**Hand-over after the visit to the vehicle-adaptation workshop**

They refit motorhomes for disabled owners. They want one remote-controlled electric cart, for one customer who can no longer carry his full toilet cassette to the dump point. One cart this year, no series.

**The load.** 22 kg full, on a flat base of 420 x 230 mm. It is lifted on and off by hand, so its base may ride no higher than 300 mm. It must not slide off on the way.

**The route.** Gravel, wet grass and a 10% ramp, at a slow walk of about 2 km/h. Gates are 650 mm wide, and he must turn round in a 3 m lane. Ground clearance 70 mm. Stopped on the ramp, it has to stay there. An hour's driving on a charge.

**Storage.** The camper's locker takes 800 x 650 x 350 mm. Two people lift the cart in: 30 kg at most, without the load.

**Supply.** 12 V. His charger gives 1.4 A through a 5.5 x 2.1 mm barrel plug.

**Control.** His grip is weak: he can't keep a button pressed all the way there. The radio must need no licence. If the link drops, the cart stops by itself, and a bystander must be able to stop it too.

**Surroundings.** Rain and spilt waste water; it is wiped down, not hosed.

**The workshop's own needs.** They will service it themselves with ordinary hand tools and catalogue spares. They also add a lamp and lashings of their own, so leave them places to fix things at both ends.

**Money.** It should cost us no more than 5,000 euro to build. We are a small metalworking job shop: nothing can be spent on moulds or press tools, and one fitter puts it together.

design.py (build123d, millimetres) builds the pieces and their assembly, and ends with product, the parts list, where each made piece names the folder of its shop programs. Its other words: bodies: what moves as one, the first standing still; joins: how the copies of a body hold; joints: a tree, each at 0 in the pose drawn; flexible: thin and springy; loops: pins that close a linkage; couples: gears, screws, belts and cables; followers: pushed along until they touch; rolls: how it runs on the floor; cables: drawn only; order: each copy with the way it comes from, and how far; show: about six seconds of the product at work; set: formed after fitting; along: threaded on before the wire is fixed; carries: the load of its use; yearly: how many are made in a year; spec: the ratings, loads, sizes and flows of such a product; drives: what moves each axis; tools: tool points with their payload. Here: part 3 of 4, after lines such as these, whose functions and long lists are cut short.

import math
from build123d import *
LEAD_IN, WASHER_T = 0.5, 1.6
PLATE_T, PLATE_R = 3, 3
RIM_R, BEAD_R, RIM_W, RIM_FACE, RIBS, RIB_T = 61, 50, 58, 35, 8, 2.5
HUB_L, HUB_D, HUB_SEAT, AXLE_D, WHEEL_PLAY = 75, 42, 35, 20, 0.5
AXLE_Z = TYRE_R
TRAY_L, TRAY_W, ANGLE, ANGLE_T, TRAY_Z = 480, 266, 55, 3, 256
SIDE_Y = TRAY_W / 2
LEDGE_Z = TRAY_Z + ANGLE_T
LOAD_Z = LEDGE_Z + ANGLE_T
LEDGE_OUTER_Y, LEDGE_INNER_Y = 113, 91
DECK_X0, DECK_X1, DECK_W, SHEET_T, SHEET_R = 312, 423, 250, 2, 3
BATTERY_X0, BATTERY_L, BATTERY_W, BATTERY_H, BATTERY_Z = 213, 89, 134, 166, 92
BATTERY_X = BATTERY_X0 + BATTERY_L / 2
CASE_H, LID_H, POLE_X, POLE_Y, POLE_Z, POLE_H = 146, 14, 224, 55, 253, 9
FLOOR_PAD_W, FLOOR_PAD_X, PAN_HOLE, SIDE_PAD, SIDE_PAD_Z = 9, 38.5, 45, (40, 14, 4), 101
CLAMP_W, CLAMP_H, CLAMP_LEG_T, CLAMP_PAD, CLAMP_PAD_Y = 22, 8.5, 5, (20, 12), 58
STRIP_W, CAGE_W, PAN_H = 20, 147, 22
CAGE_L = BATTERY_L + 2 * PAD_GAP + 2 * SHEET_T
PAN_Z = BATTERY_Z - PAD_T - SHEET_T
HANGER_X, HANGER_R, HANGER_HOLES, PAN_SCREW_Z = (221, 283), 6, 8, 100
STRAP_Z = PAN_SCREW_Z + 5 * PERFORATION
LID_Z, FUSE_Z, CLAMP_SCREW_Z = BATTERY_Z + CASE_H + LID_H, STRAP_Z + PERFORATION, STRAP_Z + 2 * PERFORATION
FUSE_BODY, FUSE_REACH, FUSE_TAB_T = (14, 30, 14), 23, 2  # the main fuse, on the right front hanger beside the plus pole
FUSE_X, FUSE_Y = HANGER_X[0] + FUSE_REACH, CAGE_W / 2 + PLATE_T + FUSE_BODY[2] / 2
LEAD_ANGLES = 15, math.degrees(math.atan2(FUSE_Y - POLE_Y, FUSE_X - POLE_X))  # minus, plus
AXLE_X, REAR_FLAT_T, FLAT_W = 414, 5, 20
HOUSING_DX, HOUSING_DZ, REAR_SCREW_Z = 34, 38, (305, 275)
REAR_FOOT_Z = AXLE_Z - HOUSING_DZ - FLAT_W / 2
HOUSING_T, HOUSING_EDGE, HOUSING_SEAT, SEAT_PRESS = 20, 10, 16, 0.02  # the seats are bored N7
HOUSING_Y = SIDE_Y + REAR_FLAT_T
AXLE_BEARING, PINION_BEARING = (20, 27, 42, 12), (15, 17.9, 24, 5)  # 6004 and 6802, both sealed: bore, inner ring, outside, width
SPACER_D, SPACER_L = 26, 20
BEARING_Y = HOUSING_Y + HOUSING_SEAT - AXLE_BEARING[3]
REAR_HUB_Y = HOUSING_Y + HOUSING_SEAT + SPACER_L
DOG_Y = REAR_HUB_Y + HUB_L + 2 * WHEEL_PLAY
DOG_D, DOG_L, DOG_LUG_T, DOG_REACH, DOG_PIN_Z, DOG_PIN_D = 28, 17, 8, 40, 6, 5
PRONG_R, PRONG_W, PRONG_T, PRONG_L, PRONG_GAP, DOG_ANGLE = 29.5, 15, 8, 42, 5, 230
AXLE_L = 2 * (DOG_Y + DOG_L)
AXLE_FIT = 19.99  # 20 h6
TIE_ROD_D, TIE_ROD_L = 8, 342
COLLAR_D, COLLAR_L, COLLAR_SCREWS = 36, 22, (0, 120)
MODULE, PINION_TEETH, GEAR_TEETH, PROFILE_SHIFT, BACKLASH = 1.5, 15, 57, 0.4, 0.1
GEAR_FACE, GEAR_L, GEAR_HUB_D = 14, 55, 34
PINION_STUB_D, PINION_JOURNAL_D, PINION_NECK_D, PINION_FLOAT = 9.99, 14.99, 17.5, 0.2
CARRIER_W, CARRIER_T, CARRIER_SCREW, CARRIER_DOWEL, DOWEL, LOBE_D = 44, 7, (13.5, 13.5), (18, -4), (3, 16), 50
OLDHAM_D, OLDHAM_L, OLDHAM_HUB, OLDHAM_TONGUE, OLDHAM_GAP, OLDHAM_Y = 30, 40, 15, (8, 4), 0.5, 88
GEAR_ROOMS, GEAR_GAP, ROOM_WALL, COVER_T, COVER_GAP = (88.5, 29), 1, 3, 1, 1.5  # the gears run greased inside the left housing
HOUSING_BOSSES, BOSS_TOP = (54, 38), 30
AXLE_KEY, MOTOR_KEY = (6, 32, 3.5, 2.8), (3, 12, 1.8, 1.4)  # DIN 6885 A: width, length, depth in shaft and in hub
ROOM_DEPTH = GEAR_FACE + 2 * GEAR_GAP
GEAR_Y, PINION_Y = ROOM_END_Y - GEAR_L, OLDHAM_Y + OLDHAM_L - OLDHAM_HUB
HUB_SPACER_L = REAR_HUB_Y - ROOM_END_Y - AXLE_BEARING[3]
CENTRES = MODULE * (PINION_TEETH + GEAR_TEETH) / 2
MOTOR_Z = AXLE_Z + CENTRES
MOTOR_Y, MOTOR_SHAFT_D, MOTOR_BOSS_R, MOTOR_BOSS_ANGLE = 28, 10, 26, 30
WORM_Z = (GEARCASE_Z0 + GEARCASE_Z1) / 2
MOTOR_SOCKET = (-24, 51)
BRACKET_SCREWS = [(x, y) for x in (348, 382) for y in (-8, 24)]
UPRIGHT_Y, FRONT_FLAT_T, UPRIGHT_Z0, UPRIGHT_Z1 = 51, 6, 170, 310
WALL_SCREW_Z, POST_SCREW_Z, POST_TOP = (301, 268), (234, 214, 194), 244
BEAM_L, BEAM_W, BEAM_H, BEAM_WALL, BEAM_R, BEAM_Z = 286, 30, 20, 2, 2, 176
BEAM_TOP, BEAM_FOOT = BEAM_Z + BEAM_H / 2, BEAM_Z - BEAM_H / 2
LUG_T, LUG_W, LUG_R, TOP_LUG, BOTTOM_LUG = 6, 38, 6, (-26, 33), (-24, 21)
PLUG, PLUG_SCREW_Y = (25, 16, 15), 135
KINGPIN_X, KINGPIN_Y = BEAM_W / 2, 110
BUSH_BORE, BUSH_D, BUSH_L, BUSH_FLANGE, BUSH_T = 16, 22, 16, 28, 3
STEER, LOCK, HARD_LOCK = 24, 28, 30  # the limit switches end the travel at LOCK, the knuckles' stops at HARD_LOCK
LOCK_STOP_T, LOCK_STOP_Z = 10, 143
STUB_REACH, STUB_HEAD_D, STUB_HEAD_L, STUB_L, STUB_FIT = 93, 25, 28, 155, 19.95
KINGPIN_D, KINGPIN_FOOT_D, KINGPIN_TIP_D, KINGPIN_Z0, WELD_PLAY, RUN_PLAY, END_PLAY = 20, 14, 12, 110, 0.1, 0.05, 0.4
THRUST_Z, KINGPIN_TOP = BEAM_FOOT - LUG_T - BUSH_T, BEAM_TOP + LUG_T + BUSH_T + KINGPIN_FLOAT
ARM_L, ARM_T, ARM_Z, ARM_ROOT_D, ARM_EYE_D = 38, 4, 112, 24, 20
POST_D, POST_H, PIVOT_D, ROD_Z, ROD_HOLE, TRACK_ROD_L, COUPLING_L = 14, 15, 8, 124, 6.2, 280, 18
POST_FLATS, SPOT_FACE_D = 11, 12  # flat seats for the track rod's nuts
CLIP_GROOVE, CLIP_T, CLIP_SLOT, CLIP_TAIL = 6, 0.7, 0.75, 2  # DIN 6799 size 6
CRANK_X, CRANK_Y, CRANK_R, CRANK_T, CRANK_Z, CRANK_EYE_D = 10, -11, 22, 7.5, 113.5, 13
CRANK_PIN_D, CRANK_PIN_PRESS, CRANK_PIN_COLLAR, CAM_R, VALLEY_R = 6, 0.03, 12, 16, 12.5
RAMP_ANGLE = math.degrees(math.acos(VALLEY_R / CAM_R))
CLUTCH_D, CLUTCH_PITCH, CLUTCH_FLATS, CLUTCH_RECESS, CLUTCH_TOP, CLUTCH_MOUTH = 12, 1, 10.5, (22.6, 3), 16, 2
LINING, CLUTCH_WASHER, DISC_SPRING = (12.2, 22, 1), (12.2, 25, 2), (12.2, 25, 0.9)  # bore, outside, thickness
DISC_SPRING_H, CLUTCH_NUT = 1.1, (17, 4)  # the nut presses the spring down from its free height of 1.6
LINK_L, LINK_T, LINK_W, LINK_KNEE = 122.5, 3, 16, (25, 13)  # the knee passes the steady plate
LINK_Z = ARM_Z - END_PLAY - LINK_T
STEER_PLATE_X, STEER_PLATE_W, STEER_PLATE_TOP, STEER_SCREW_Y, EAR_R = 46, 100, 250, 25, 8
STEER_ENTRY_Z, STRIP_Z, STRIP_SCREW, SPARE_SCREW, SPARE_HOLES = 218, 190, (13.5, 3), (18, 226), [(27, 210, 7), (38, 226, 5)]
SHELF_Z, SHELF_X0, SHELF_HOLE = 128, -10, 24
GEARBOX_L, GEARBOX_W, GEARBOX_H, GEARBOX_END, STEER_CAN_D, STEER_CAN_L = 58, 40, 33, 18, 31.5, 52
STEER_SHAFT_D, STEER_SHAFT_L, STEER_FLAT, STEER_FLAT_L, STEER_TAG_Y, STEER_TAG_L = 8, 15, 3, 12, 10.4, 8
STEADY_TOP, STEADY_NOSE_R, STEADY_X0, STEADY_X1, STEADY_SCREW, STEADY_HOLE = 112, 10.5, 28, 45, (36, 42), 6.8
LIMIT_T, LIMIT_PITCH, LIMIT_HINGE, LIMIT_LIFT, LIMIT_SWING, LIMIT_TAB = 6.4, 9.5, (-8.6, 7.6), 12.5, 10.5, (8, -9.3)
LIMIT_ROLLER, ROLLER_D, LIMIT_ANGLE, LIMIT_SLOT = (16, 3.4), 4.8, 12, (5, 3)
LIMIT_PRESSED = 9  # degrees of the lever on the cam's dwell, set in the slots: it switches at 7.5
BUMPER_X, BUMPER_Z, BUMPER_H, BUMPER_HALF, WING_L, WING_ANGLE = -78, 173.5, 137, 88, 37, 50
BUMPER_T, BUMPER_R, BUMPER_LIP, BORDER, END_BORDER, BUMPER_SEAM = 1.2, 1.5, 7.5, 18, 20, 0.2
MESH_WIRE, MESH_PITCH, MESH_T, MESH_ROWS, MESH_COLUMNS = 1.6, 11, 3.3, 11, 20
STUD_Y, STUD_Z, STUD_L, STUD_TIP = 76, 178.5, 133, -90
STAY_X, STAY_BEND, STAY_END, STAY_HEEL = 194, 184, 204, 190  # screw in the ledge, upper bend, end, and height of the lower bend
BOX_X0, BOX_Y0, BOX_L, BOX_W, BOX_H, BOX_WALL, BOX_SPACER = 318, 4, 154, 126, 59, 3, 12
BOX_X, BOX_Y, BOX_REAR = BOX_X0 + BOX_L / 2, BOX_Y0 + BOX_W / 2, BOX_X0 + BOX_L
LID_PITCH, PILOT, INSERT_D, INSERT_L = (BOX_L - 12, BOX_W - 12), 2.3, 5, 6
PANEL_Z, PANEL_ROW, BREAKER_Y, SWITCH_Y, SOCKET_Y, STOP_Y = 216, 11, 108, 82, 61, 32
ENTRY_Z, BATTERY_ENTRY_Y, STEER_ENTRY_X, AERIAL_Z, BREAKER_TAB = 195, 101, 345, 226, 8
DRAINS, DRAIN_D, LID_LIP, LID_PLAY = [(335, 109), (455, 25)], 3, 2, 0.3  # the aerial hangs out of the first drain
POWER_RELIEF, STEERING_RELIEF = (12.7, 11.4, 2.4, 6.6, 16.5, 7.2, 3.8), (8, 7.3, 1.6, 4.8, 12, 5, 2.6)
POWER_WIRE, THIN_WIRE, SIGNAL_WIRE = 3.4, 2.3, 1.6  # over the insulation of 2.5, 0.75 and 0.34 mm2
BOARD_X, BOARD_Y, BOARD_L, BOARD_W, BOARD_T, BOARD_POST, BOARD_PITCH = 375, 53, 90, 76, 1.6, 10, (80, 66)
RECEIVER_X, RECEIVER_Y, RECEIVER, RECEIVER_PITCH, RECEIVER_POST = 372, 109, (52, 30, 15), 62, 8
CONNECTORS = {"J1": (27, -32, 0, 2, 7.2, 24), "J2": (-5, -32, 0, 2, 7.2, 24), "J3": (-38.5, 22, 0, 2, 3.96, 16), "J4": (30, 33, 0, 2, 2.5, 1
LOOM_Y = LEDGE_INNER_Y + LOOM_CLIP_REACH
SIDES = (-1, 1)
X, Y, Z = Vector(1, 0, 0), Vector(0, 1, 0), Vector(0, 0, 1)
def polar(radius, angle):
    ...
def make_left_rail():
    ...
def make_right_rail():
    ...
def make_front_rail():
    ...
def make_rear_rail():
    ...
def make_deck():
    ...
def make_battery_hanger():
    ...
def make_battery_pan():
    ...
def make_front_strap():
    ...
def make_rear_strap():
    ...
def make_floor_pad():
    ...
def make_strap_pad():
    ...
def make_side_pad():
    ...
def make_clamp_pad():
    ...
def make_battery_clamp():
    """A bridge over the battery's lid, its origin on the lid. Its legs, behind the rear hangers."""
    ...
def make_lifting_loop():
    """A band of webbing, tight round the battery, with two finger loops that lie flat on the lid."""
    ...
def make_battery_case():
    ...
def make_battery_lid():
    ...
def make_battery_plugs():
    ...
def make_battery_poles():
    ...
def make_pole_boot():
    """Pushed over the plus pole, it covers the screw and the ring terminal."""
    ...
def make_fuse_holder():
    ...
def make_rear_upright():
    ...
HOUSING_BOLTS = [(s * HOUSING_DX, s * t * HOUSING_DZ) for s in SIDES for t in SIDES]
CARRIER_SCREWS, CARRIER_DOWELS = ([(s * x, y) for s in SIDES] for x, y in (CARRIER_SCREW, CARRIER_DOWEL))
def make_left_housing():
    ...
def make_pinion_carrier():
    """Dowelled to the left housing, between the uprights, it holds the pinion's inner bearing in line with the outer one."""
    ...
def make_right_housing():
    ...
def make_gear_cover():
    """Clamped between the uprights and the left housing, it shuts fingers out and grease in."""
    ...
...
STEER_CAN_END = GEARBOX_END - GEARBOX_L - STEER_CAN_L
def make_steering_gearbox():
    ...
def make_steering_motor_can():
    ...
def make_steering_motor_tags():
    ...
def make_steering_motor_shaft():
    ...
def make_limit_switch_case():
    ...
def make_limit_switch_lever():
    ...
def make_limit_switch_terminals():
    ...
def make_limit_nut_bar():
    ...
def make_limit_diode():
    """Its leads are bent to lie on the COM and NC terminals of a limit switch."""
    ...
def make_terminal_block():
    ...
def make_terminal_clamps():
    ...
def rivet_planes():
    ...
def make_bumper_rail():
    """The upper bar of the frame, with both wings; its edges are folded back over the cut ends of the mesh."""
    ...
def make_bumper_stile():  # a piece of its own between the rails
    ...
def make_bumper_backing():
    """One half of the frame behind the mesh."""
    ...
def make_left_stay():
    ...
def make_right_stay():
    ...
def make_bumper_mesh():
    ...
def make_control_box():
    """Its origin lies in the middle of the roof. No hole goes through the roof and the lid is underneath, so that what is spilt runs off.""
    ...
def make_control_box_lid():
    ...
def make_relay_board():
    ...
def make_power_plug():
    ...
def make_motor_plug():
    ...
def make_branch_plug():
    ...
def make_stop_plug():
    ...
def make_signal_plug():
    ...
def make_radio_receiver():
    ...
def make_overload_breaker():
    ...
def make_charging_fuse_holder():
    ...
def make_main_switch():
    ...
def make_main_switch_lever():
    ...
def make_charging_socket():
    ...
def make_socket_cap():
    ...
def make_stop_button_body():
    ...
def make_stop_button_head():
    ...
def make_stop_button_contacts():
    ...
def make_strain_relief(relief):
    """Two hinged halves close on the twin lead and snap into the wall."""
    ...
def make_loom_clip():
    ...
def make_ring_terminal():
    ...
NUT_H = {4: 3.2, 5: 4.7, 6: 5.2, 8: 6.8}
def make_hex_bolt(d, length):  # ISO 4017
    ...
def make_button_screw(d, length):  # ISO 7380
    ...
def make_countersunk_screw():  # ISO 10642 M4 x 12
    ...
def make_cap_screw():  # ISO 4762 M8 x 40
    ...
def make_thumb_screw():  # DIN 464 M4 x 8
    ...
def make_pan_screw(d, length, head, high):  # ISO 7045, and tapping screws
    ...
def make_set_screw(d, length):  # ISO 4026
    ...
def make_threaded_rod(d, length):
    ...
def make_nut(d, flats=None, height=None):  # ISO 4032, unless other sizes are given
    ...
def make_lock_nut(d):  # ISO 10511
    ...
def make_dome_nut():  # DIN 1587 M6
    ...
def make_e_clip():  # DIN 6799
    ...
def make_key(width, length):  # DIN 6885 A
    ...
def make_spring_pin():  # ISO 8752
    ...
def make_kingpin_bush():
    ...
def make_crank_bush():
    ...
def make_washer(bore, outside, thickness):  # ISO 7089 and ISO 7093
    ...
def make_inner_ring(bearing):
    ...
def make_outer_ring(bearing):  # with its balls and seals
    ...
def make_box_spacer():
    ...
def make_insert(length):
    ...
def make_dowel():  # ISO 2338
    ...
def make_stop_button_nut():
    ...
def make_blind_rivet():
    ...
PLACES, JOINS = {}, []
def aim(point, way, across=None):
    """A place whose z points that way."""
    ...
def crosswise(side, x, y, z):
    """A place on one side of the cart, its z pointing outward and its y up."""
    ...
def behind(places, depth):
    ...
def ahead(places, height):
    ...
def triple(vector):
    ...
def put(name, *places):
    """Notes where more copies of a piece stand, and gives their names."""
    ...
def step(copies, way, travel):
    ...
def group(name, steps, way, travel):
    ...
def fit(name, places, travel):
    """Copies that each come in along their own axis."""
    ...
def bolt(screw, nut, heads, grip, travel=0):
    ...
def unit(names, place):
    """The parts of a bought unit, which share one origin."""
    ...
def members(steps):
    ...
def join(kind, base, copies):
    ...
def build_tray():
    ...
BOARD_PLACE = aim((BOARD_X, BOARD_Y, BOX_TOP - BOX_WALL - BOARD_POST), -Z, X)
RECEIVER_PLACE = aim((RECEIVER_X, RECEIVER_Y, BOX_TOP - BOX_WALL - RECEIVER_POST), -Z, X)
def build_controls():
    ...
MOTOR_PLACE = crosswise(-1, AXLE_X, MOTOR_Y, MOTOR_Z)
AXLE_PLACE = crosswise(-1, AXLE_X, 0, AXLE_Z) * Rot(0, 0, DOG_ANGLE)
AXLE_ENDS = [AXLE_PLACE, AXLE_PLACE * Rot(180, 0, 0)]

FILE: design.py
SHAFT_PLACE = MOTOR_PLACE * Rot(0, 0, 270 + (180 + (90 - DOG_ANGLE) * GEAR_TEETH) / PINION_TEETH)  # turned so that the teeth mesh
PINION_PLACE, GEAR_PLACE = SHAFT_PLACE * Pos(0, 0, PINION_Y - MOTOR_Y), AXLE_PLACE * Pos(0, 0, GEAR_Y)
COUPLING_PLACE = SHAFT_PLACE * Pos(0, 0, OLDHAM_Y - MOTOR_Y)


def build_coupling_hub(place, shaft_d):
    key = fit("Motor key", [place * aim((MOTOR_SHAFT_D / 2 - MOTOR_KEY[2], 0, OLDHAM_HUB / 2), X, Z)], 10)
    return key + fit("Coupling hub", [place], OLDHAM_HUB + 1) + fit("Set screw M4x10", [place * aim((0, -shaft_d / 2 - 10, OLDHAM_HUB / 2), -Y)], 11)


def build_drive_motor():
    """The two threaded rods that tie the rear uprights together also steady the motor's bracket."""
    steps = step(put("Motor bracket", Pos(AXLE_X, -MOTOR_Y, MOTOR_Z)), -Z, 0)
    rods = [(AXLE_X + s * HOUSING_DX, AXLE_Z + HOUSING_DZ) for s in SIDES]
    steps += fit("Tie rod", [aim((x, TIE_ROD_L / 2, z), Y) for x, z in rods], TIE_ROD_L / 2)
    steps += fit("Nut M8", [aim((x, PLATE_T * (s > 0) - MOTOR_Y, z), Y * s) for x, z in rods for s in SIDES], TIE_ROD_L / 2 + MOTOR_Y)
    steps += step(unit(["Drive gearcase", "Drive motor can", "Drive motor bell"], MOTOR_PLACE) + put("Drive motor shaft", SHAFT_PLACE), -Y, 20)
    steps += fit("Bolt M6x12", behind([MOTOR_PLACE * Pos(boss) for boss in MOTOR_BOSSES], PLATE_T), 14)
    steps += fit("Nut M8", [crosswise(s, x, SIDE_Y - NUT_H[TIE_ROD_D], z) for x, z in rods for s in SIDES], 50)
    steps += build_coupling_hub(COUPLING_PLACE, MOTOR_SHAFT_D)
    heads = [Pos(x, y, LEDGE_Z) for x, y in BRACKET_SCREWS]  # lower than the ledges that the cassette lies on
    return group("drive motor", steps, -Z, 40) + bolt("Button screw M5x12", "Lock nut M5", heads, PLATE_T + SHEET_T)


def build_rear_uprights(side):
    xs = [AXLE_X + s * HOUSING_DX for s in SIDES]
    steps = step(put("Rear upright", *[Pos(x, side * (SIDE_Y + REAR_FLAT_T / 2), REAR_FOOT_Z) for x in xs]), Y * side, 45)
    heads = [aim((x, side * (SIDE_Y - ANGLE_T), z), Y * -side) for x in xs for z in REAR_SCREW_Z]
    steps += bolt("Button screw M5x16", "Lock nut M5", heads, ANGLE_T + REAR_FLAT_T)
    return steps + fit("Cap screw M8x40", [aim((x, side * SIDE_Y, AXLE_Z - HOUSING_DZ), Y * -side) for x in xs], 42)


def build_collar(place, shaft_d, way, travel):
    screws = [place * Rot(0, 0, angle) * aim((shaft_d / 2 + 8, 0, COLLAR_L / 2), X) for angle in COLLAR_SCREWS]
    return step(put("Collar", place), way, travel) + fit("Set screw M6x8", screws, 10)


def build_rear_axle():
    """On each side a collar and a spacer hold the axle endwise: against the gear on the left, against the bearing on the right."""
    steps = fit("Rear axle", [AXLE_PLACE], 0)
    for end, reach in zip(AXLE_ENDS, (GEAR_Y, BEARING_Y)):
        steps += build_collar(end * Pos(0, 0, reach - SPACER_L - COLLAR_L), AXLE_FIT, end.z_axis.direction, AXLE_L / 2)
        steps += fit("Axle spacer", [end * Pos(0, 0, reach - SPACER_L)], AXLE_L / 2)
    steps += fit("Axle key", [GEAR_PLACE * aim((AXLE_D / 2 - AXLE_KEY[2], 0, GEAR_L / 2), X, Z)], 15)
    return group("rear axle", steps, -Z, 100)


def build_bearing(name, place, seat, way):
    rings = unit([name + " outer ring", name + " inner ring"], place)
    join("press", seat, rings[:1])
    return step(rings, way, BOSS_TOP)


def mount_housing(name, steps, place):
    studs = [place * Pos(*corner, HOUSING_T) for corner in HOUSING_BOLTS]
    return group(name, steps, place.z_axis.direction, 170) + fit("Washer M8", studs, 20) + fit("Lock nut M8", ahead(studs, WASHER_T), 20)


def build_gearbox():
    """It is greased and shut on the bench; then it slides over the axle and its key, and into the coupling."""
    place, carrier = crosswise(-1, AXLE_X, HOUSING_Y + COVER_T, AXLE_Z), crosswise(1, AXLE_X, -HOUSING_Y, MOTOR_Z)
    steps = fit("Left housing", [place], 0) + build_bearing("Axle bearing", place * Pos(0, 0, ROOM_DEPTH), "Left housing-1", Y)
    steps += build_bearing("Pinion bearing", place * Pos(0, CENTRES, ROOM_DEPTH), "Left housing-1", Y)
    dowels = fit("Dowel", [carrier * Pos(x, y, CARRIER_T - DOWEL[1]) for x, y in CARRIER_DOWELS], 10)
    join("press", "Left housing-1", members(dowels))  # m6 in H7, drawn as pressed in
    steps += dowels + step(put("Axle gear", GEAR_PLACE), Y, 20) + step(put("Pinion", PINION_PLACE), Y, 25)
    steps += step(put("Gear cover", place * Pos(0, 0, -COVER_T)), Y, GEAR_L)
    steps += group("pinion carrier", fit("Pinion carrier", [carrier], 0) + build_bearing("Pinion bearing", carrier, "Pinion carrier-1", -Y), Y, 30)
    steps += fit("Button screw M4x16", [carrier * Pos(x, y, CARRIER_T) for x, y in CARRIER_SCREWS], 17)
    steps += build_coupling_hub(*behind([COUPLING_PLACE], -OLDHAM_L), PINION_STUB_D)
    return fit("Coupling disc", ahead([COUPLING_PLACE], OLDHAM_L / 2), 10) + mount_housing("gearbox", steps, place)


def build_right_housing():
    place = crosswise(1, AXLE_X, HOUSING_Y, AXLE_Z)
    steps = fit("Right housing", [place], 0) + build_bearing("Axle bearing", place * Pos(0, 0, BEARING_Y - HOUSING_Y), "Right housing-1", -Y)
    return mount_housing("right housing", steps, place)


def bare_wheel(hub, valve_angle):
    """hub: the place of the hub's inner end."""
    return unit(["Rim", "Tyre", "Inner tube"], hub * Location((0, 0, HUB_L / 2), valve_angle))


def build_wheel(hub, valve_angle):
    return step(bare_wheel(hub, valve_angle) + put("Wheel bearing", hub), hub.z_axis.direction, 110)


def build_keyed_wheel(hub, name):
    """The roller cage is pushed out, and the sleeve pressed in up to its flange, its keyway in line with the rib that the prongs straddle."""
    outward, wheel, sleeve = hub.z_axis.direction, bare_wheel(hub, -2.5 * 360 / RIBS), put("Hub sleeve", hub)
    join("press", wheel[0], sleeve)
    key = fit("Axle key", [hub * aim((AXLE_D / 2 - AXLE_KEY[2], 0, HUB_L / 2), X, Z)], 15)
    return key + group(name, step(wheel, outward, 0) + step(sleeve, -outward, 110), outward, 110)


def build_rear_wheel(end, side, spacer_name, spacer_l):
    """The key drives the wheel; the dog keeps it on the axle, and its two prongs straddle a rib of the rim."""
    place = end * Pos(0, 0, DOG_Y)
    prongs = [place * aim((PRONG_R, s * (PRONG_GAP + PRONG_T) / 2, DOG_L - DOG_LUG_T), -Z, X) for s in SIDES]
    dog = fit("Drive dog", [place], 0) + fit("Prong", prongs, 20)
    join("weld", members(dog)[0], members(dog)[1:])
    pin = fit("Spring pin", [place * aim((0, DOG_D / 2, DOG_PIN_Z), Y, Z)], 30)
    join("press", members(dog)[0], members(pin))  # drawn as the hole squeezes it
    spacer = fit(spacer_name, [end * Pos(0, 0, REAR_HUB_Y - spacer_l)], 120)
    return spacer + build_keyed_wheel(end * Pos(0, 0, REAR_HUB_Y), side + " rear wheel") + group(side + " dog", dog, end.z_axis.direction, 45) + pin

def build_front_beam():
    steps = step(put("Front beam", Pos(KINGPIN_X, 0, BEAM_Z)), -Z, 0)
    top = [aim((KINGPIN_X, s * KINGPIN_Y, BEAM_TOP), Z, X * s) for s in SIDES]
    bottom = [aim((KINGPIN_X, s * KINGPIN_Y, BEAM_FOOT), -Z, X * -s) for s in SIDES]
    steps += fit("Top lug", top, 10) + fit("Bottom lug", bottom, 10)
    steps += fit("Beam post", [Location((FRONT_FLAT_T / 2, s * UPRIGHT_Y, BEAM_TOP), 90) for s in SIDES], 10)
    join("weld", "Front beam-1", members(steps[1:]))
    bushes = fit("Kingpin bush", ahead(top + bottom, LUG_T), BUSH_L)
    for eye, bush in zip(members(steps[1:3]), members(bushes)):
        join("press", eye, [bush])  # sold oversize for an H7 seat, drawn as pressed in
    steps += bushes
    for s in SIDES:
        steps += step(put("Beam plug", Pos(BEAM_WALL + PLUG[0] / 2, s * PLUG_SCREW_Y, BEAM_Z)), Y * s, 20)
    steps += fit("Button screw M6x20", [aim((0, s * PLUG_SCREW_Y, BEAM_Z), -X) for s in SIDES], 22)
    hung = step(put("Front upright", *[Location((-FRONT_FLAT_T / 2, s * UPRIGHT_Y, UPRIGHT_Z0), 90) for s in SIDES]), -X, 20)
    upper, lower = ([aim((ANGLE_T, s * UPRIGHT_Y, z), X) for s in SIDES] for z in WALL_SCREW_Z)
    grip = ANGLE_T + FRONT_FLAT_T
    hung += bolt("Button screw M6x16", "Washer M6", upper, grip) + fit("Brass nut M6", behind(upper, grip + WASHER_T), 10)
    hung += fit("Washer M6", lower, 2 * ANGLE) + bolt("Button screw M6x20", "Lock nut M6", ahead(lower, WASHER_T), grip + WASHER_T, 2 * ANGLE)
    heads = [aim((-FRONT_FLAT_T, s * UPRIGHT_Y, z), -X) for s in SIDES for z in POST_SCREW_Z[:2]]
    return hung + group("front beam", steps, -Z, 80) + bolt("Button screw M6x20", "Lock nut M6", heads, 2 * FRONT_FLAT_T)


def knuckle_place(side):
    return Location((KINGPIN_X, side * KINGPIN_Y, AXLE_Z), STEER)


def stub_place(side):
    return knuckle_place(side) * crosswise(side, 0, 0, 0)


def build_knuckle(side, name):
    place, stub = knuckle_place(side), stub_place(side)
    steps = fit("Kingpin", [place], 0) + step(put("Stub axle", stub), -Z, 40) + step(put("Steering arm", place * Pos(0, 0, ARM_Z - AXLE_Z)), -Z, 10)
    steps += step(put("Lock stop", place * aim((0, LOCK_STOP_T / 2, 0), -Y, X)), place.x_axis.direction, 10)
    join("weld", members(steps)[0], members(steps)[1:])
    steps += build_collar(stub * Location((0, 0, STUB_REACH - HUB_L / 2 - WHEEL_PLAY - COLLAR_L), 90 - side * 90), STUB_FIT, stub.z_axis.direction, STUB_L)
    cap = place * Pos(0, 0, KINGPIN_TOP - AXLE_Z)
    return group(name, steps, -Z, 50) + fit("Kingpin washer", [cap], 10) + fit("Bolt M10x20", ahead([cap], 2.5), 22)


def build_hub_collar(side):
    stub = stub_place(side)
    return build_collar(stub * Location((0, 0, STUB_REACH + HUB_L / 2 + WHEEL_PLAY), 90), STUB_FIT, stub.z_axis.direction, 30)


CRANK_PLACE = Location((CRANK_X, CRANK_Y, CRANK_Z), crank_angle(STEER))
CRANK_PIN_PLACE = CRANK_PLACE * Pos(-CRANK_R, 0, ARM_Z - CRANK_Z)
POSTS = [Pos(post_at(s, STEER) + Z * (ARM_Z + ARM_T)) for s in SIDES]
TERMINAL_PLACE = aim((STEER_PLATE_X, 0, STRIP_Z), -X, -Y)


def limit_hinge(way):
    return limit_place(way) * Pos(*LIMIT_HINGE, LIMIT_T / 2)


def limit_pressed(way):
    """How far that switch's lever is pressed as drawn, in degrees: its roller is free, or stands on the cam's ramp."""
    to_lock = abs(crank_angle(way * LOCK) - crank_angle(STEER))
    ramp = polar(1, way * (max(0, RAMP_ANGLE - to_lock) - LIMIT_ANGLE))
    gaps = ((k / 20, ((limit_place(way) * Pos(roller_at(k / 20))).position - CRANK_PLACE.position).dot(ramp)) for k in range(20 * LIMIT_PRESSED))
    return next(pressed for pressed, gap in gaps if gap > VALLEY_R + ROLLER_D / 2)


def build_steady():
    """The crank's bush and both limit switches come off together, downward."""
    steps = fit("Steady plate", [Pos(CRANK_X, CRANK_Y, STEADY_TOP - PLATE_T)], 0) + fit("Crank bush", [Location((CRANK_X, CRANK_Y, STEADY_TOP), 90)], 10)
    join("press", "Steady plate-1", ["Crank bush-1"])  # sold oversize for an H7 seat, drawn as pressed in
    for way in SIDES:
        place, hinge = limit_place(way), limit_hinge(way)
        lever = hinge * Rot(0, 0, -limit_pressed(way)) * hinge.inverse() * place
        switch = unit(["Limit switch case", "Limit switch terminals"], place) + put("Limit switch lever", lever)
        diode = put("Limit diode", aim((place * Pos(0, -6.5, LIMIT_T / 2)).position, -Z, place.x_axis.direction))
        join("solder", switch[1], diode)
        steps += step(switch, Z, 20) + step(diode, Z, 20)
        steps += fit("Limit nut bar", [aim((place.position.X, place.position.Y, STEADY_TOP + LIMIT_T), Z, place.x_axis.direction)], 10)
    heads = [aim((x, y, STEADY_TOP - PLATE_T), -Z) for x, y in LIMIT_SCREWS]
    steps += fit("Washer M2", heads, 5) + fit("Pan screw M2x12", ahead(heads, 0.3), 14)
    screws = [Pos(x, y, SHELF_Z + PLATE_T) for x, y in STEADY_SCREWS]
    posts = bolt("Button screw M6x30", "Short standoff", screws, PLATE_T)
    return posts + group("steady", steps, -Z, 20) + fit("Lock nut M6", behind(screws, SHELF_Z - STEADY_TOP + 2 * PLATE_T), 10)


def build_clutch():
    """A blow on a wheel turns the crank between its linings, and spares the worm. The nut is set on the bench."""
    def at(height):
        return [CRANK_PLACE * Location((0, 0, height), 90)]

    crank = fit("Steering crank", [CRANK_PLACE], 0) + step(put("Crank pin", CRANK_PIN_PLACE), -Z, 15)
    join("press", "Steering crank-1", ["Crank pin-1"])
    steps = fit("Clutch hub", [CRANK_PLACE], 0) + fit("Clutch lining", at(CLUTCH_RECESS[1] - LINING[2]), CLUTCH_TOP) + group("crank", crank, Z, 20)
    height = CRANK_T
    for name, thickness in (("Clutch lining", LINING[2]), ("Clutch washer", CLUTCH_WASHER[2]), ("Disc spring", DISC_SPRING_H), ("Clutch nut", CLUTCH_NUT[1])):
        steps += fit(name, at(height), 10)
        height += thickness
    return group("clutch", steps, -Z, 15)


def build_steering_drive():
    steps = step(put("Steering bracket", Pos(STEER_PLATE_X + PLATE_T, 0, SHELF_Z)), -Z, 0)
    steps += fit("Steering bushing", [aim((STEER_PLATE_X, 0, STEER_ENTRY_Z), -X, Y)], 10)
    join("snap", "Steering bracket-1", members(steps[1:]))
    spares = [aim((STEER_PLATE_X, s * SPARE_SCREW[0], SPARE_SCREW[1]), -X) for s in SIDES]  # they hold nothing
    steps += bolt("Yellow bolt M6x12", "Lock nut M6", spares, PLATE_T)
    steps += step(unit(["Terminal block", "Terminal clamps"], TERMINAL_PLACE), -X, 10)
    steps += fit("Pan screw M3x6", [TERMINAL_PLACE * Pos(s * STRIP_SCREW[0], STRIP_SCREW[1], 2.5) for s in SIDES], 20)
    shaft = aim(STEER_MOTOR_PLACE.position, -Z, polar(1, crank_angle(STEER) - 90))
    steps += step(unit(["Steering gearbox", "Steering motor can", "Steering motor tags"], STEER_MOTOR_PLACE) + put("Steering motor shaft", shaft), Z, 30)
    steps += fit("Button screw M4x8", [aim((x, y, SHELF_Z), -Z) for x, y in STEER_MOTOR_SCREWS], 10)
    steps += build_clutch() + build_steady()
    upper = [aim((-FRONT_FLAT_T, y, z), -X, Y) for y, z in STANDOFFS_LONG]
    lower = [aim((0, y, z), -X, Y) for y, z in STANDOFFS_BEAM]
    studs = bolt("Bolt M6x65", "Long standoff", upper, 2 * FRONT_FLAT_T) + bolt("Bolt M6x60", "Beam standoff", lower, BEAM_WALL)
    nuts = [aim((STEER_PLATE_X + PLATE_T, y, z), X) for y, z in STANDOFFS_LONG + STANDOFFS_BEAM]
    return studs + group("steering drive", steps, X, 80) + fit("Lock nut M6", nuts, 15)


def build_clip(pivot, grip, way):
    place = aim(pivot.position - Z * (grip + END_PLAY + CLIP_T), Z, -way)
    return step(put("E-clip", place), way, 12)


def build_track_rod():
    """Nuts on both sides of each swivel post set the toe."""
    middle = (POSTS[0].position + POSTS[1].position) / 2
    rod = Pos(middle.X, middle.Y, ROD_Z)
    steps = fit("Track rod", [rod * crosswise(1, 0, TRACK_ROD_L / 2, 0)], 0)
    dome = TRACK_ROD_L / 2 - 6.5
    for side, post, name in zip(SIDES, POSTS, ("Left swivel post", "Right swivel post")):
        inner, outer, jam, end = (rod * crosswise(side, 0, y, 0) for y in (KINGPIN_Y - POST_FLATS / 2 - COUPLING_L, KINGPIN_Y + POST_FLATS / 2, dome - NUT_H[6], dome))
        steps += fit("Coupling nut", [inner], 60) + step(put(name, post), Y * side, 40)
        steps += fit("Nut M6", [outer, jam], 25) + fit("Dome nut", [end], 10)
    return group("track rod", steps, Z, 14) + build_clip(POSTS[0], ARM_T, -X)


def build_drag_link():
    span = POSTS[1].position - CRANK_PIN_PLACE.position
    steps = step(put("Drag link", aim(CRANK_PIN_PLACE.position + Z * (LINK_Z - ARM_Z), Z, (span.X, span.Y, 0))), -Z, 10)
    return steps + build_clip(POSTS[1], ARM_T + END_PLAY + LINK_T, -X) + build_clip(CRANK_PIN_PLACE, END_PLAY + LINK_T, -X)


def build_bumper():
    place = Pos(BUMPER_X, 0, BUMPER_Z)
    pair = (place, place * Rot(180, 0, 0))
    steps = step(put("Bumper mesh", place), X, 0) + step(put("Bumper backing", *pair), X, 40)
    steps += step(put("Bumper rail", *pair), -X, 40) + step(put("Bumper stile", *pair), -X, 40)
    steps += fit("Blind rivet", [place * plane.location for plane in rivet_planes()], 12)

    def on_studs(x, way):
        return [aim((x, s * STUD_Y, STUD_Z), way, Y) for s in SIDES]

    front, back = on_studs(BUMPER_X + BUMPER_T, -X), on_studs(BUMPER_X + BUMPER_T + MESH_T + WASHER_T, -X)
    left, right = (Pos(BEAM_W, s * STUD_Y, STUD_Z) for s in SIDES)
    studs = fit("Stud sleeve", on_studs(BEAM_WALL, X), 40) + step(put("Left stay", left) + put("Right stay", right), -Z, 30)
    studs += bolt("Countersunk screw M4x12", "Lock nut M4", [Pos(STAY_X, s * LEDGE_INNER_Y, LOAD_Z) for s in SIDES], ANGLE_T + PLATE_T)
    studs += fit("Bumper stud", on_studs(STUD_TIP, -X), 45) + fit("Nut M6", on_studs(0, -X), 95)
    studs += fit("Washer M6", on_studs(BEAM_W + PLATE_T, X), 12) + fit("Lock nut M6", on_studs(BEAM_W + PLATE_T + WASHER_T, X), 12)
    studs += fit("Nut M6", ahead(back, -NUT_H[6]), 30) + fit("Penny washer", back, 25)
    return studs + group("bumper", steps, -X, 50) + fit("Penny washer", front, 20) + fit("Nut M6", ahead(front, WASHER_T), 15)


def build_cage():
    hangers = [(x, s) for x in HANGER_X for s in SIDES]
    steps = step(put("Battery hanger", *[aim((x, s * CAGE_W / 2, LEDGE_Z), Z, X * s) for x, s in hangers]), -Z, 20)
    steps += bolt("Countersunk screw M4x12", "Lock nut M4", [Pos(x, s * y, LOAD_Z) for x, s in hangers for y in (LEDGE_INNER_Y, LEDGE_OUTER_Y)], ANGLE_T + PLATE_T)
    for end, name in zip(SIDES, ("Front strap", "Rear strap")):
        face = Vector(BATTERY_X + end * CAGE_L / 2, 0, STRAP_Z)
        steps += step(put(name, aim(face, Z, X * -end)), -Z, 115) + fit("Strap pad", [aim(face - X * end * SHEET_T, X * -end, Z)], 25)
        join("glue", name + "-1", members(steps)[-1:])
    steps += step(put("Battery pan", Pos(BATTERY_X, 0, PAN_Z)), -Z, 25)
    heads = [aim((x, s * (CAGE_W / 2 - SHEET_T), z), Y * -s) for x, s in hangers for z in (PAN_SCREW_Z, STRAP_Z)]
    pads = fit("Floor pad", [Pos(BATTERY_X + s * FLOOR_PAD_X, 0, PAN_Z + SHEET_T) for s in SIDES], 30)
    pads += fit("Side pad", [aim((sum(HANGER_X) / 2, s * (CAGE_W / 2 - SHEET_T), SIDE_PAD_Z), Y * -s, X) for s in SIDES], 20)
    join("glue", "Battery pan-1", members(pads))
    steps += pads + bolt("Button screw M5x12", "Lock nut M5", heads, SHEET_T + PLATE_T)
    fuse = [aim((HANGER_X[0], CAGE_W / 2 + PLATE_T, FUSE_Z), Y, X)]
    return steps + fit("Fuse holder", fuse, 20) + bolt("Button screw M5x12", "Lock nut M5", behind(fuse, PLATE_T), PLATE_T + FUSE_TAB_T)


POLES = [Location((POLE_X, s * POLE_Y, POLE_Z), angle) for s, angle in zip(SIDES, LEAD_ANGLES)]  # minus, plus


def build_battery():
    battery = step(unit(["Battery case", "Battery lid", "Battery plugs", "Battery poles"], Pos(BATTERY_X, 0, BATTERY_Z)), Z, 0)
    steps = group("battery", battery + step(put("Lifting loop", Pos(HANGER_X[1], 0, BATTERY_Z)), X, 30), Z, 230)
    for k in (1, 2):
        join("rests", f"Floor pad-{k}", ["Battery case-1"])
    join("weld", "Battery case-1", ["Battery lid-1"])  # heat-sealed, as it is sold
    join("tie", "Battery case-1", ["Lifting loop-1"])
    join("press", "Battery lid-1", ["Battery plugs-1"])  # six plugs as one piece
    join("press", "Battery lid-1", ["Battery poles-1"])  # two separate poles, which are moulded into the lid
    join("press", "Battery poles-1", ["Pole boot-1"])  # drawn as stretched
    return steps + fit("Ring terminal", POLES, 20) + fit("Pole screw M6x8", ahead(POLES, 0.8), 20) + fit("Pole boot", [Pos(POLES[1].position)], 20)


def build_battery_clamp():
    """Two thumb screws free it. Over the lifting loop its pads are squeezed by a third, and hold the battery down."""
    place, legs = Pos(HANGER_X[1], 0, LID_Z), [crosswise(s, HANGER_X[1], CAGE_W / 2, CLAMP_SCREW_Z) for s in SIDES]
    inserts, pads = fit("Clamp insert", legs, 10), step(put("Clamp pad", *[place * Pos(0, s * CLAMP_PAD_Y) for s in SIDES]), -Z, 40)
    join("press", "Battery clamp-1", members(inserts))  # knurled, and melted in
    join("glue", "Battery clamp-1", members(pads))
    return group("battery clamp", fit("Battery clamp", [place], 0) + inserts + pads, Z, 50) + fit("Thumb screw", ahead(legs, PLATE_T), 10)


ORDER = build_tray() + build_drive_motor() + build_rear_uprights(-1) + build_rear_uprights(1) + build_controls()
AXLE_STEPS = build_rear_axle()
ORDER += AXLE_STEPS + build_gearbox() + build_right_housing()
ORDER += build_front_beam() + build_steering_drive()
KNUCKLE_STEPS = [build_knuckle(-1, "left knuckle"), build_knuckle(1, "right knuckle")]
ROD_STEPS = build_track_rod()
ORDER += KNUCKLE_STEPS[0] + KNUCKLE_STEPS[1] + ROD_STEPS + build_drag_link() + build_cage() + build_bumper()
FRONT_WHEEL_STEPS = [build_wheel(stub_place(s) * Pos(0, 0, STUB_REACH - HUB_L / 2), 90) for s in SIDES]
COLLAR_STEPS = [build_hub_collar(s) for s in SIDES]
REAR_WHEEL_STEPS = build_rear_wheel(AXLE_ENDS[0], "left", "Hub spacer", HUB_SPACER_L) + build_rear_wheel(AXLE_ENDS[1], "right", "Axle spacer", SPACER_L)
ORDER += FRONT_WHEEL_STEPS[0] + COLLAR_STEPS[0] + FRONT_WHEEL_STEPS[1] + COLLAR_STEPS[1] + REAR_WHEEL_STEPS + build_battery() + build_battery_clamp()


# ---------------------------------------------------------------- wiring

def wire(d, colour, *corners):
    """A wire along the corners given, each rounded to a little over three diameters."""
    points = [Vector(corner) for corner in corners]
    ways = [(b - a).normalized() for a, b in zip(points, points[1:])]
    through = [(points[0], ways[0])]
    for corner, before, after in zip(points[1:], ways, ways[1:]):
        setback = 3.2 * d * math.tan(math.radians(before.get_angle(after) / 2))
        through += [(corner - before * setback, before), (corner + after * setback, after)]
    through.append((points[-1], ways[-1]))
    return {"d": d, "finish": colour + " plastic", "through": [["frame", triple(point), triple(way)] for point, way in through]}


def point_on(place, x, y, z):
    return (place * Pos(x, y, z)).position


def into_plug(reference, pole, level):
    """The last two corners of a wire that rises from that level into a plug on the board."""
    x, y, angle, poles, pitch, height = CONNECTORS[reference]
    mouth = point_on(BOARD_PLACE * Location((x, y, BOARD_T), angle), (pole - (poles + 1) / 2) * pitch, 0, height)
    return [(mouth.X, mouth.Y, level), mouth]


def into_limit_switch(way, tab, lead):
    """The last two corners of a wire to a limit switch's COM (-1) or NC (1) terminal."""
    return [point_on(limit_place(way), tab * LIMIT_TAB[0], LIMIT_TAB[1] - out, LIMIT_T / 2) for out in (lead, 0)]


def power_wires():
    tabs, switch, socket = BOX_REAR - 36, BOX_REAR - BOX_WALL - 28, BOX_REAR - 18.5
    minus, plus = (point_on(pole, 12, 0, 2) for pole in POLES)
    channel = point_on(POLES[0], 31.5, 0, 2)
    entry, level, pair = BATTERY_ENTRY_Y, ENTRY_Z, POWER_WIRE / 2
    upper, lower = PANEL_Z + PANEL_ROW, PANEL_Z - PANEL_ROW
    fuse_out, fuse_in = ((FUSE_X, FUSE_Y, FUSE_Z + s * FUSE_BODY[1] / 2) for s in SIDES)
    line, load = (PANEL_Z + s * BREAKER_TAB for s in SIDES)
    wires = [
        wire(POWER_WIRE, "red", plus, (FUSE_X, FUSE_Y, plus.Z), fuse_in),
        wire(POWER_WIRE, "red", fuse_out, (FUSE_X, FUSE_Y, 172), (295, entry + pair, level), (405, entry + pair, level), (422, BREAKER_Y, line), (tabs, BREAKER_Y, line)),
        wire(POWER_WIRE, "red", (tabs, BREAKER_Y, load), (424, BREAKER_Y, load), (424, SWITCH_Y, PANEL_Z), (switch, SWITCH_Y, PANEL_Z)),
        wire(POWER_WIRE, "red", (switch, SWITCH_Y, PANEL_Z - 9.5), (434, SWITCH_Y, PANEL_Z - 9.5), (421, 85, level), *into_plug("J1", 2, level)),
        wire(POWER_WIRE, "black", minus, channel, (channel.X, entry - pair, channel.Z), (275, entry - pair, level), (384, entry - pair, level), *into_plug("J1", 1, level)),
        wire(THIN_WIRE, "red", (switch, SWITCH_Y, PANEL_Z + 9.5), (427, SWITCH_Y, PANEL_Z + 9.5), (427, SOCKET_Y + 3.5, upper), (tabs, SOCKET_Y + 3.5, upper)),
        wire(THIN_WIRE, "red", (tabs, SOCKET_Y - 3.5, upper), (427, SOCKET_Y - 3.5, upper), (427, SOCKET_Y, lower + 3), (socket, SOCKET_Y, lower + 3)),
        wire(THIN_WIRE, "black", (socket, SOCKET_Y, lower - 3), (435, SOCKET_Y, lower - 3), (415, SOCKET_Y, level - 4), *into_plug("J1", 1, level - 4)),
    ]
    motor = point_on(MOTOR_PLACE, *MOTOR_SOCKET, WORM_Z)
    for pole, s, colour in ((1, -1, "red"), (2, 1, "black")):
        y, turn, lane, x = motor.Y + s * pair, 447 - s * pair, -15.5 + s * pair, BOARD_X + s * pair
        wires.append(wire(POWER_WIRE, colour, (motor.X, y, motor.Z), (turn, y, motor.Z), (turn, lane, motor.Z), (400, lane, level), (x, lane, level),
                          (x, BOX_Y0 + 16, level), *into_plug("J2", pole, level)))
        y = STOP_Y - s * 4.4
        wires.append(wire(SIGNAL_WIRE, "yellow", (BOX_REAR - 34, y, PANEL_Z), (428, y, PANEL_Z), (418, y, lower), *into_plug("J4", pole, lower)))
    return wires


def steering_wires():
    """The pair runs under the left ledge and hangs down in two bights behind the steering bracket."""
    wires, clip_z, block_x, level = [], LEDGE_Z - 3.7, STEER_PLATE_X - 7, STEADY_TOP + LIMIT_T / 2
    for pole, s, colour, bight in ((2, 1, "red", 69), (1, -1, "black", 89)):
        pair = s * THIN_WIRE / 2
        x, y, lane = STEER_ENTRY_X + pair, pair - LOOM_Y, 307.5 + pair
        wires.append(wire(THIN_WIRE, colour, *into_plug("J3", pole, ENTRY_Z)[::-1], (x, BOX_Y0 + 11, ENTRY_Z), (x, -12 - pair, ENTRY_Z), (lane, -14 - pair, 225),
                          (lane, -30, 250), (lane, y, 250 + pair), (261, y, clip_z), (243, y, clip_z), (222, y, clip_z - 4),
                          (140, y, clip_z), (115, y, clip_z), (bight + 8, y, 240), (bight, y, 188), (bight, -60, 188), (bight, pair, STEER_ENTRY_Z),
                          (block_x - 8, pair, STEER_ENTRY_Z), (block_x, s * 5, STRIP_Z + 13), (block_x, s * 5, STRIP_Z + 2)))
        wires.append(wire(THIN_WIRE, colour, (block_x, s * 5, STRIP_Z - 2), (block_x, s * 5, 140), (block_x, s * 58, 140), (60, s * 58, level),
                          *into_limit_switch(-s, -1, 14)))
    near, far = (point_on(STEER_MOTOR_PLACE, STEER_CAN_END - STEER_TAG_L + 2, s * STEER_TAG_Y, -GEARBOX_H / 2) for s in SIDES)
    wires.append(wire(THIN_WIRE, "red", *into_limit_switch(-1, 1, 15)[::-1], (64, 66, level), (34, near.Y, near.Z), near + X * 0.25))
    wires.append(wire(THIN_WIRE, "black", *into_limit_switch(1, 1, 19)[::-1], (68, 70, level), (34, far.Y, 158), (far.X, far.Y, 158), far + Z * 1.4))
    return wires


def radio_wires():
    x, level = RECEIVER_X + 14, ENTRY_Z + 8
    cores = wire(2.5, "grey", (x, 100, RECEIVER_PLACE.position.Z - RECEIVER[2]), (x, 100, level), *into_plug("J5", 4, level))
    return [cores, wire(1.2, "black", (RECEIVER_X - RECEIVER[0] / 2, RECEIVER_Y, AERIAL_Z), (*DRAINS[0], AERIAL_Z), (*DRAINS[0], 100))]


def placed(piece, name):
    return [place * piece for place in PLACES[name]]


if __name__ == "__main__":
    assembly = Compound(children=[
        *placed(make_front_rail(), "Front rail"),  # Front rail
        *placed(make_left_rail(), "Left rail"),  # Left rail
        *placed(make_right_rail(), "Right rail"),  # Right rail
        *placed(make_rear_rail(), "Rear rail"),  # Rear rail
        *placed(make_button_screw(5, 16), "Button screw M5x16"),  # Button screw M5x16
        *placed(make_lock_nut(5), "Lock nut M5"),  # Lock nut M5
        *placed(make_deck(), "Deck"),  # Deck
        *placed(make_button_screw(5, 12), "Button screw M5x12"),  # Button screw M5x12
        *placed(make_loom_clip(), "Loom clip"),  # Loom clip
        *placed(make_countersunk_screw(), "Countersunk screw M4x12"),  # Countersunk screw M4x12
        *placed(make_lock_nut(4), "Lock nut M4"),  # Lock nut M4
        *placed(make_motor_bracket(), "Motor bracket"),  # Motor bracket
        *placed(make_drive_gearcase(), "Drive gearcase"),  # Drive gearcase
        *placed(make_drive_motor_can(), "Drive motor can"),  # Drive motor can
        *placed(make_drive_motor_bell(), "Drive motor bell"),  # Drive motor bell
        *placed(make_drive_motor_shaft(), "Drive motor shaft"),  # Drive motor shaft
        *placed(make_hex_bolt(6, 12), "Bolt M6x12"),  # Bolt M6x12
        *placed(make_key(*MOTOR_KEY[:2]), "Motor key"),  # Motor key
        *placed(make_coupling_hub(), "Coupling hub"),  # Coupling hub
        *placed(make_coupling_disc(), "Coupling disc"),  # Coupling disc
        *placed(make_set_screw(4, 10), "Set screw M4x10"),  # Set screw M4x10
        *placed(make_pinion(), "Pinion"),  # Pinion
        *placed(make_pinion_carrier(), "Pinion carrier"),  # Pinion carrier
        *placed(make_dowel(), "Dowel"),  # Dowel
        *placed(make_button_screw(4, 16), "Button screw M4x16"),  # Button screw M4x16
        *placed(make_control_box(), "Control box"),  # Control box
        *placed(make_strain_relief(POWER_RELIEF), "Power bushing"),  # Power bushing
        *placed(make_strain_relief(STEERING_RELIEF), "Steering bushing"),  # Steering bushing
        *placed(make_overload_breaker(), "Overload breaker"),  # Overload breaker
        *placed(make_charging_fuse_holder(), "Charging fuse holder"),  # Charging fuse holder
        *placed(make_charging_socket(), "Charging socket"),  # Charging socket
        *placed(make_socket_cap(), "Socket cap"),  # Socket cap
        *placed(make_main_switch(), "Main switch"),  # Main switch
        *placed(make_main_switch_lever(), "Main switch lever"),  # Main switch lever
        *placed(make_nut(12, 14, 2.5), "Panel nut"),  # Panel nut
        *placed(make_stop_button_body(), "Stop button body"),  # Stop button body
        *placed(make_stop_button_head(), "Stop button head"),  # Stop button head
        *placed(make_stop_button_nut(), "Stop button nut"),  # Stop button nut
        *placed(make_stop_button_contacts(), "Stop button contacts"),  # Stop button contacts
        *placed(make_button_screw(4, 20), "Button screw M4x20"),  # Button screw M4x20
        *placed(make_insert(INSERT_L), "Box insert"),  # Box insert
        *placed(make_box_spacer(), "Box spacer"),  # Box spacer
        *placed(make_relay_board(), "Relay board"),  # Relay board
        *placed(make_power_plug(), "Power plug"),  # Power plug
        *placed(make_motor_plug(), "Motor plug"),  # Motor plug
        *placed(make_branch_plug(), "Branch plug"),  # Branch plug
        *placed(make_stop_plug(), "Stop plug"),  # Stop plug
        *placed(make_signal_plug(), "Signal plug"),  # Signal plug
        *placed(make_radio_receiver(), "Radio receiver"),  # Radio receiver
        *placed(make_pan_screw(2.9, 9.5, 5.5, 2.4), "Tapping screw"),  # Tapping screw
        *placed(make_control_box_lid(), "Control box lid"),  # Control box lid
        *placed(make_threaded_rod(TIE_ROD_D, TIE_ROD_L), "Tie rod"),  # Tie rod
        *placed(make_nut(8), "Nut M8"),  # Nut M8
        *placed(make_rear_upright(), "Rear upright"),  # Rear upright
        *placed(make_cap_screw(), "Cap screw M8x40"),  # Cap screw M8x40
        *placed(make_rear_axle(), "Rear axle"),  # Rear axle
        *placed(make_collar(), "Collar"),  # Collar
        *placed(make_set_screw(6, 8), "Set screw M6x8"),  # Set screw M6x8
        *placed(make_key(*AXLE_KEY[:2]), "Axle key"),  # Axle key
        *placed(make_axle_gear(), "Axle gear"),  # Axle gear
        *placed(make_axle_spacer(), "Axle spacer"),  # Axle spacer
        *placed(make_left_housing(), "Left housing"),  # Left housing
        *placed(make_outer_ring(AXLE_BEARING), "Axle bearing outer ring"),  # Axle bearing outer ring
        *placed(make_inner_ring(AXLE_BEARING), "Axle bearing inner ring"),  # Axle bearing inner ring
        *placed(make_outer_ring(PINION_BEARING), "Pinion bearing outer ring"),  # Pinion bearing outer ring
        *placed(make_inner_ring(PINION_BEARING), "Pinion bearing inner ring"),  # Pinion bearing inner ring
        *placed(make_washer(8.4, 16, WASHER_T), "Washer M8"),  # Washer M8
        *placed(make_lock_nut(8), "Lock nut M8"),  # Lock nut M8
        *placed(make_right_housing(), "Right housing"),  # Right housing
        *placed(make_gear_cover(), "Gear cover"),  # Gear cover
        *placed(make_hub_spacer(), "Hub spacer"),  # Hub spacer
        *placed(make_front_beam(), "Front beam"),  # Front beam
        *placed(make_top_lug(), "Top lug"),  # Top lug
        *placed(make_bottom_lug(), "Bottom lug"),  # Bottom lug
        *placed(make_beam_post(), "Beam post"),  # Beam post
        *placed(make_kingpin_bush(), "Kingpin bush"),  # Kingpin bush
        *placed(make_beam_plug(), "Beam plug"),  # Beam plug
        *placed(make_button_screw(6, 20), "Button screw M6x20"),  # Button screw M6x20
        *placed(make_front_upright(), "Front upright"),  # Front upright
        *placed(make_button_screw(6, 16), "Button screw M6x16"),  # Button screw M6x16
        *placed(make_washer(6.4, 12, WASHER_T), "Washer M6"),  # Washer M6
        *placed(make_nut(6), "Brass nut M6"),  # Brass nut M6
        *placed(make_lock_nut(6), "Lock nut M6"),  # Lock nut M6

        *placed(make_steering_bracket(), "Steering bracket"),  # Steering bracket
        *placed(make_hex_bolt(6, 12), "Yellow bolt M6x12"),  # Yellow bolt M6x12
        *placed(make_terminal_block(), "Terminal block"),  # Terminal block
        *placed(make_terminal_clamps(), "Terminal clamps"),  # Terminal clamps
        *placed(make_pan_screw(3, 6, 5.6, 2.4), "Pan screw M3x6"),  # Pan screw M3x6
        *placed(make_steering_gearbox(), "Steering gearbox"),  # Steering gearbox
        *placed(make_steering_motor_can(), "Steering motor can"),  # Steering motor can
        *placed(make_steering_motor_tags(), "Steering motor tags"),  # Steering motor tags
        *placed(make_steering_motor_shaft(), "Steering motor shaft"),  # Steering motor shaft
        *placed(make_button_screw(4, 8), "Button screw M4x8"),  # Button screw M4x8
        *placed(make_steering_crank(), "Steering crank"),  # Steering crank
        *placed(make_crank_pin(), "Crank pin"),  # Crank pin
        *placed(make_clutch_hub(), "Clutch hub"),  # Clutch hub
        *placed(make_washer(*LINING), "Clutch lining"),  # Clutch lining
        *placed(make_clutch_washer(), "Clutch washer"),  # Clutch washer
        *placed(make_disc_spring(), "Disc spring"),  # Disc spring
        *placed(make_nut(CLUTCH_D, *CLUTCH_NUT), "Clutch nut"),  # Clutch nut
        *placed(make_button_screw(6, 30), "Button screw M6x30"),  # Button screw M6x30
        *placed(make_steady_plate(), "Steady plate"),  # Steady plate
        *placed(make_crank_bush(), "Crank bush"),  # Crank bush
        *placed(make_limit_switch_case(), "Limit switch case"),  # Limit switch case
        *placed(make_limit_switch_terminals(), "Limit switch terminals"),  # Limit switch terminals
        *placed(make_limit_switch_lever(), "Limit switch lever"),  # Limit switch lever
        *placed(make_limit_diode(), "Limit diode"),  # Limit diode
        *placed(make_limit_nut_bar(), "Limit nut bar"),  # Limit nut bar
        *placed(make_washer(2.2, 5, 0.3), "Washer M2"),  # Washer M2
        *placed(make_pan_screw(2, 12, 4, 1.6), "Pan screw M2x12"),  # Pan screw M2x12
        *placed(make_hex_bolt(6, 65), "Bolt M6x65"),  # Bolt M6x65
        *placed(make_long_standoff(), "Long standoff"),  # Long standoff
        *placed(make_hex_bolt(6, 60), "Bolt M6x60"),  # Bolt M6x60
        *placed(make_beam_standoff(), "Beam standoff"),  # Beam standoff
        *placed(make_short_standoff(), "Short standoff"),  # Short standoff
        *placed(make_kingpin(), "Kingpin"),  # Kingpin
        *placed(make_stub_axle(), "Stub axle"),  # Stub axle
        *placed(make_steering_arm(), "Steering arm"),  # Steering arm
        *placed(make_lock_stop(), "Lock stop"),  # Lock stop
        *placed(make_washer(10.5, 30, 2.5), "Kingpin washer"),  # Kingpin washer
        *placed(make_hex_bolt(10, 20), "Bolt M10x20"),  # Bolt M10x20
        *placed(make_threaded_rod(6, TRACK_ROD_L), "Track rod"),  # Track rod
        *placed(make_nut(6, height=COUPLING_L), "Coupling nut"),  # Coupling nut
        *placed(make_left_swivel_post(), "Left swivel post"),  # Left swivel post
        *placed(make_nut(6), "Nut M6"),  # Nut M6
        *placed(make_dome_nut(), "Dome nut"),  # Dome nut
        *placed(make_right_swivel_post(), "Right swivel post"),  # Right swivel post
        *placed(make_e_clip(), "E-clip"),  # E-clip
        *placed(make_drag_link(), "Drag link"),  # Drag link
        *placed(make_battery_hanger(), "Battery hanger"),  # Battery hanger
        *placed(make_front_strap(), "Front strap"),  # Front strap
        *placed(make_strap_pad(), "Strap pad"),  # Strap pad
        *placed(make_rear_strap(), "Rear strap"),  # Rear strap
        *placed(make_battery_pan(), "Battery pan"),  # Battery pan
        *placed(make_floor_pad(), "Floor pad"),  # Floor pad
        *placed(make_side_pad(), "Side pad"),  # Side pad
        *placed(make_fuse_holder(), "Fuse holder"),  # Fuse holder
        *placed(make_bumper_rail(), "Bumper rail"),  # Bumper rail
        *placed(make_bumper_stile(), "Bumper stile"),  # Bumper stile
        *placed(make_bumper_mesh(), "Bumper mesh"),  # Bumper mesh
        *placed(make_bumper_backing(), "Bumper backing"),  # Bumper backing
        *placed(make_blind_rivet(), "Blind rivet"),  # Blind rivet
        *placed(make_threaded_rod(6, STUD_L), "Bumper stud"),  # Bumper stud
        *placed(make_left_stay(), "Left stay"),  # Left stay
        *placed(make_right_stay(), "Right stay"),  # Right stay
        *placed(make_stud_sleeve(), "Stud sleeve"),  # Stud sleeve
        *placed(make_washer(6.4, 18, WASHER_T), "Penny washer"),  # Penny washer
        *placed(make_rim(), "Rim"),  # Rim
        *placed(make_tyre(), "Tyre"),  # Tyre
        *placed(make_inner_tube(), "Inner tube"),  # Inner tube
        *placed(make_wheel_bearing(), "Wheel bearing"),  # Wheel bearing
        *placed(make_hub_sleeve(), "Hub sleeve"),  # Hub sleeve
        *placed(make_drive_dog(), "Drive dog"),  # Drive dog
        *placed(make_prong(), "Prong"),  # Prong
        *placed(make_spring_pin(), "Spring pin"),  # Spring pin
        *placed(make_battery_case(), "Battery case"),  # Battery case
        *placed(make_battery_lid(), "Battery lid"),  # Battery lid
        *placed(make_battery_plugs(), "Battery plugs"),  # Battery plugs
        *placed(make_battery_poles(), "Battery poles"),  # Battery poles
        *placed(make_ring_terminal(), "Ring terminal"),  # Ring terminal
        *placed(make_pan_screw(6, 8, 12, 4.6), "Pole screw M6x8"),  # Pole screw M6x8
        *placed(make_pole_boot(), "Pole boot"),  # Pole boot
        *placed(make_lifting_loop(), "Lifting loop"),  # Lifting loop
        *placed(make_battery_clamp(), "Battery clamp"),  # Battery clamp
        *placed(make_insert(CLAMP_LEG_T), "Clamp insert"),  # Clamp insert
        *placed(make_clamp_pad(), "Clamp pad"),  # Clamp pad
        *placed(make_thumb_screw(), "Thumb screw"),  # Thumb screw
    ])


# ---------------------------------------------------------------- the product

STEEL, STRONG_STEEL, GEAR_STEEL, TURNING_STEEL = "mild steel S235", "structural steel S355", "steel C45", "free-cutting steel 11SMnPb30"
YELLOW_ZINC = "brass"


def made(material, finish, *names, **more):
    return {name: {"folder": name.lower().replace(" ", "_"), "material": material, "finish": finish, **more} for name in names}


def bought(title, *parts):
    """parts: name, material, finish, grams, and the threads if it has any."""
    return {name: {"bought": title, "material": material, "finish": finish, "grams": grams, **({"threads": threads} if threads else {})}
            for name, material, finish, grams, *threads in parts}


def thread(d, pitch, start, end, male=False):
    return {"male": male, "d": d, "pitch": pitch, "from": triple(start), "to": triple(end)}


STANDARDS = {"Button screw": "ISO7380", "Bolt": "ISO4017", "Pan screw": "ISO7045", "Pole screw": "ISO7045", "Set screw": "ISO4026",
             "Countersunk screw": "ISO10642", "Cap screw": "ISO4762", "Nut": "ISO4032", "Lock nut": "ISO10511", "Washer": "ISO7089"}
FASTENERS = {name: {"bought": name.replace(kind, standard), "finish": "zinc steel"} for name in PLACES for kind, standard in STANDARDS.items() if name.startswith(kind + " M")}
LEFT_LOCK, AHEAD, RIGHT_LOCK = (round(crank_angle(steer) - crank_angle(STEER), 1) for steer in (LOCK, 0, -LOCK))


def copies_of(*names):
    return [f"{name}-{k + 1}" for name in names for k in range(len(PLACES[name]))]


def hinge(name, on, place, **more):
    return {"name": name, "type": "hinge", "on": on, "moves": name, "at": triple(place.position), "axis": triple(place.z_axis.direction), **more}


product = {
    "name": "Radio-controlled electric cart for a toilet cassette",
    "yearly": 1,
    "pieces": {
        **made("aluminium 6061-T6", "aluminium", "Front rail", "Rear rail", "Left rail", "Right rail", "Long standoff", "Beam standoff", "Short standoff", "Stud sleeve",
               "Left housing", "Right housing", "Pinion carrier", "Collar", "Axle spacer", "Hub spacer", "Beam plug"),
        **made("aluminium 5052-H32", "polished aluminium", "Bumper rail", "Bumper stile"),
        **made("aluminium 5052-H32", "aluminium", "Bumper backing", "Gear cover"),
        **made(STEEL, YELLOW_ZINC, "Steering bracket"),
        **made(STRONG_STEEL, YELLOW_ZINC, "Deck", "Battery hanger", "Battery pan", "Front strap", "Rear strap", "Left stay", "Right stay"),
        **made(STRONG_STEEL, "blackened steel", "Front upright", "Rear upright"),
        **made(STEEL, "zinc steel", "Motor bracket", "Front beam", "Top lug", "Bottom lug", "Steering crank", "Drag link", "Steady plate", "Limit nut bar"),
        **made(STRONG_STEEL, "zinc steel", "Beam post", "Kingpin", "Stub axle", "Steering arm", "Lock stop", "Clutch washer", "Drive dog", "Prong"),
        **made(TURNING_STEEL, "zinc steel", "Left swivel post", "Right swivel post", "Crank pin", "Clutch hub"),
        **made(GEAR_STEEL, "bright steel", "Rear axle", "Axle gear", "Pinion"),
        **made("rubber", "black rubber", "Floor pad", "Side pad"),
        **made("foam", "white plastic", "Strap pad"),  # white closed-cell foam
        **made("foam", "black rubber", "Clamp pad"),
        **made("ASA", "dark grey plastic", "Control box", "Control box lid", "Battery clamp"),
        **made("FR4", "green plastic", "Relay board"),
        **made("aluminium 6061-T6", "black anodised aluminium", "Hub sleeve"),
        **FASTENERS,
        "Yellow bolt M6x12": {"bought": "ISO4017 M6x12", "finish": YELLOW_ZINC},
        "Brass nut M6": {"bought": "ISO4032 M6", "finish": "brass"},
        "Dome nut": {"bought": "DIN1587 M6", "finish": "zinc steel"},
        "Box insert": {"bought": f"INSERT M4x{INSERT_L}"},
        "Clamp insert": {"bought": f"INSERT M4x{CLAMP_LEG_T}"},
        "Dowel": {"bought": f"ISO2338 {DOWEL[0]}x{DOWEL[1]}"},
        "Tapping screw": {"bought": "TAPPING 2.9x9.5"},
        "Tie rod": {"bought": f"ROD M{TIE_ROD_D}x{TIE_ROD_L} 8.8", "finish": "zinc steel"},
        "Track rod": {"bought": f"ROD M6x{TRACK_ROD_L} 8.8", "finish": "zinc steel"},
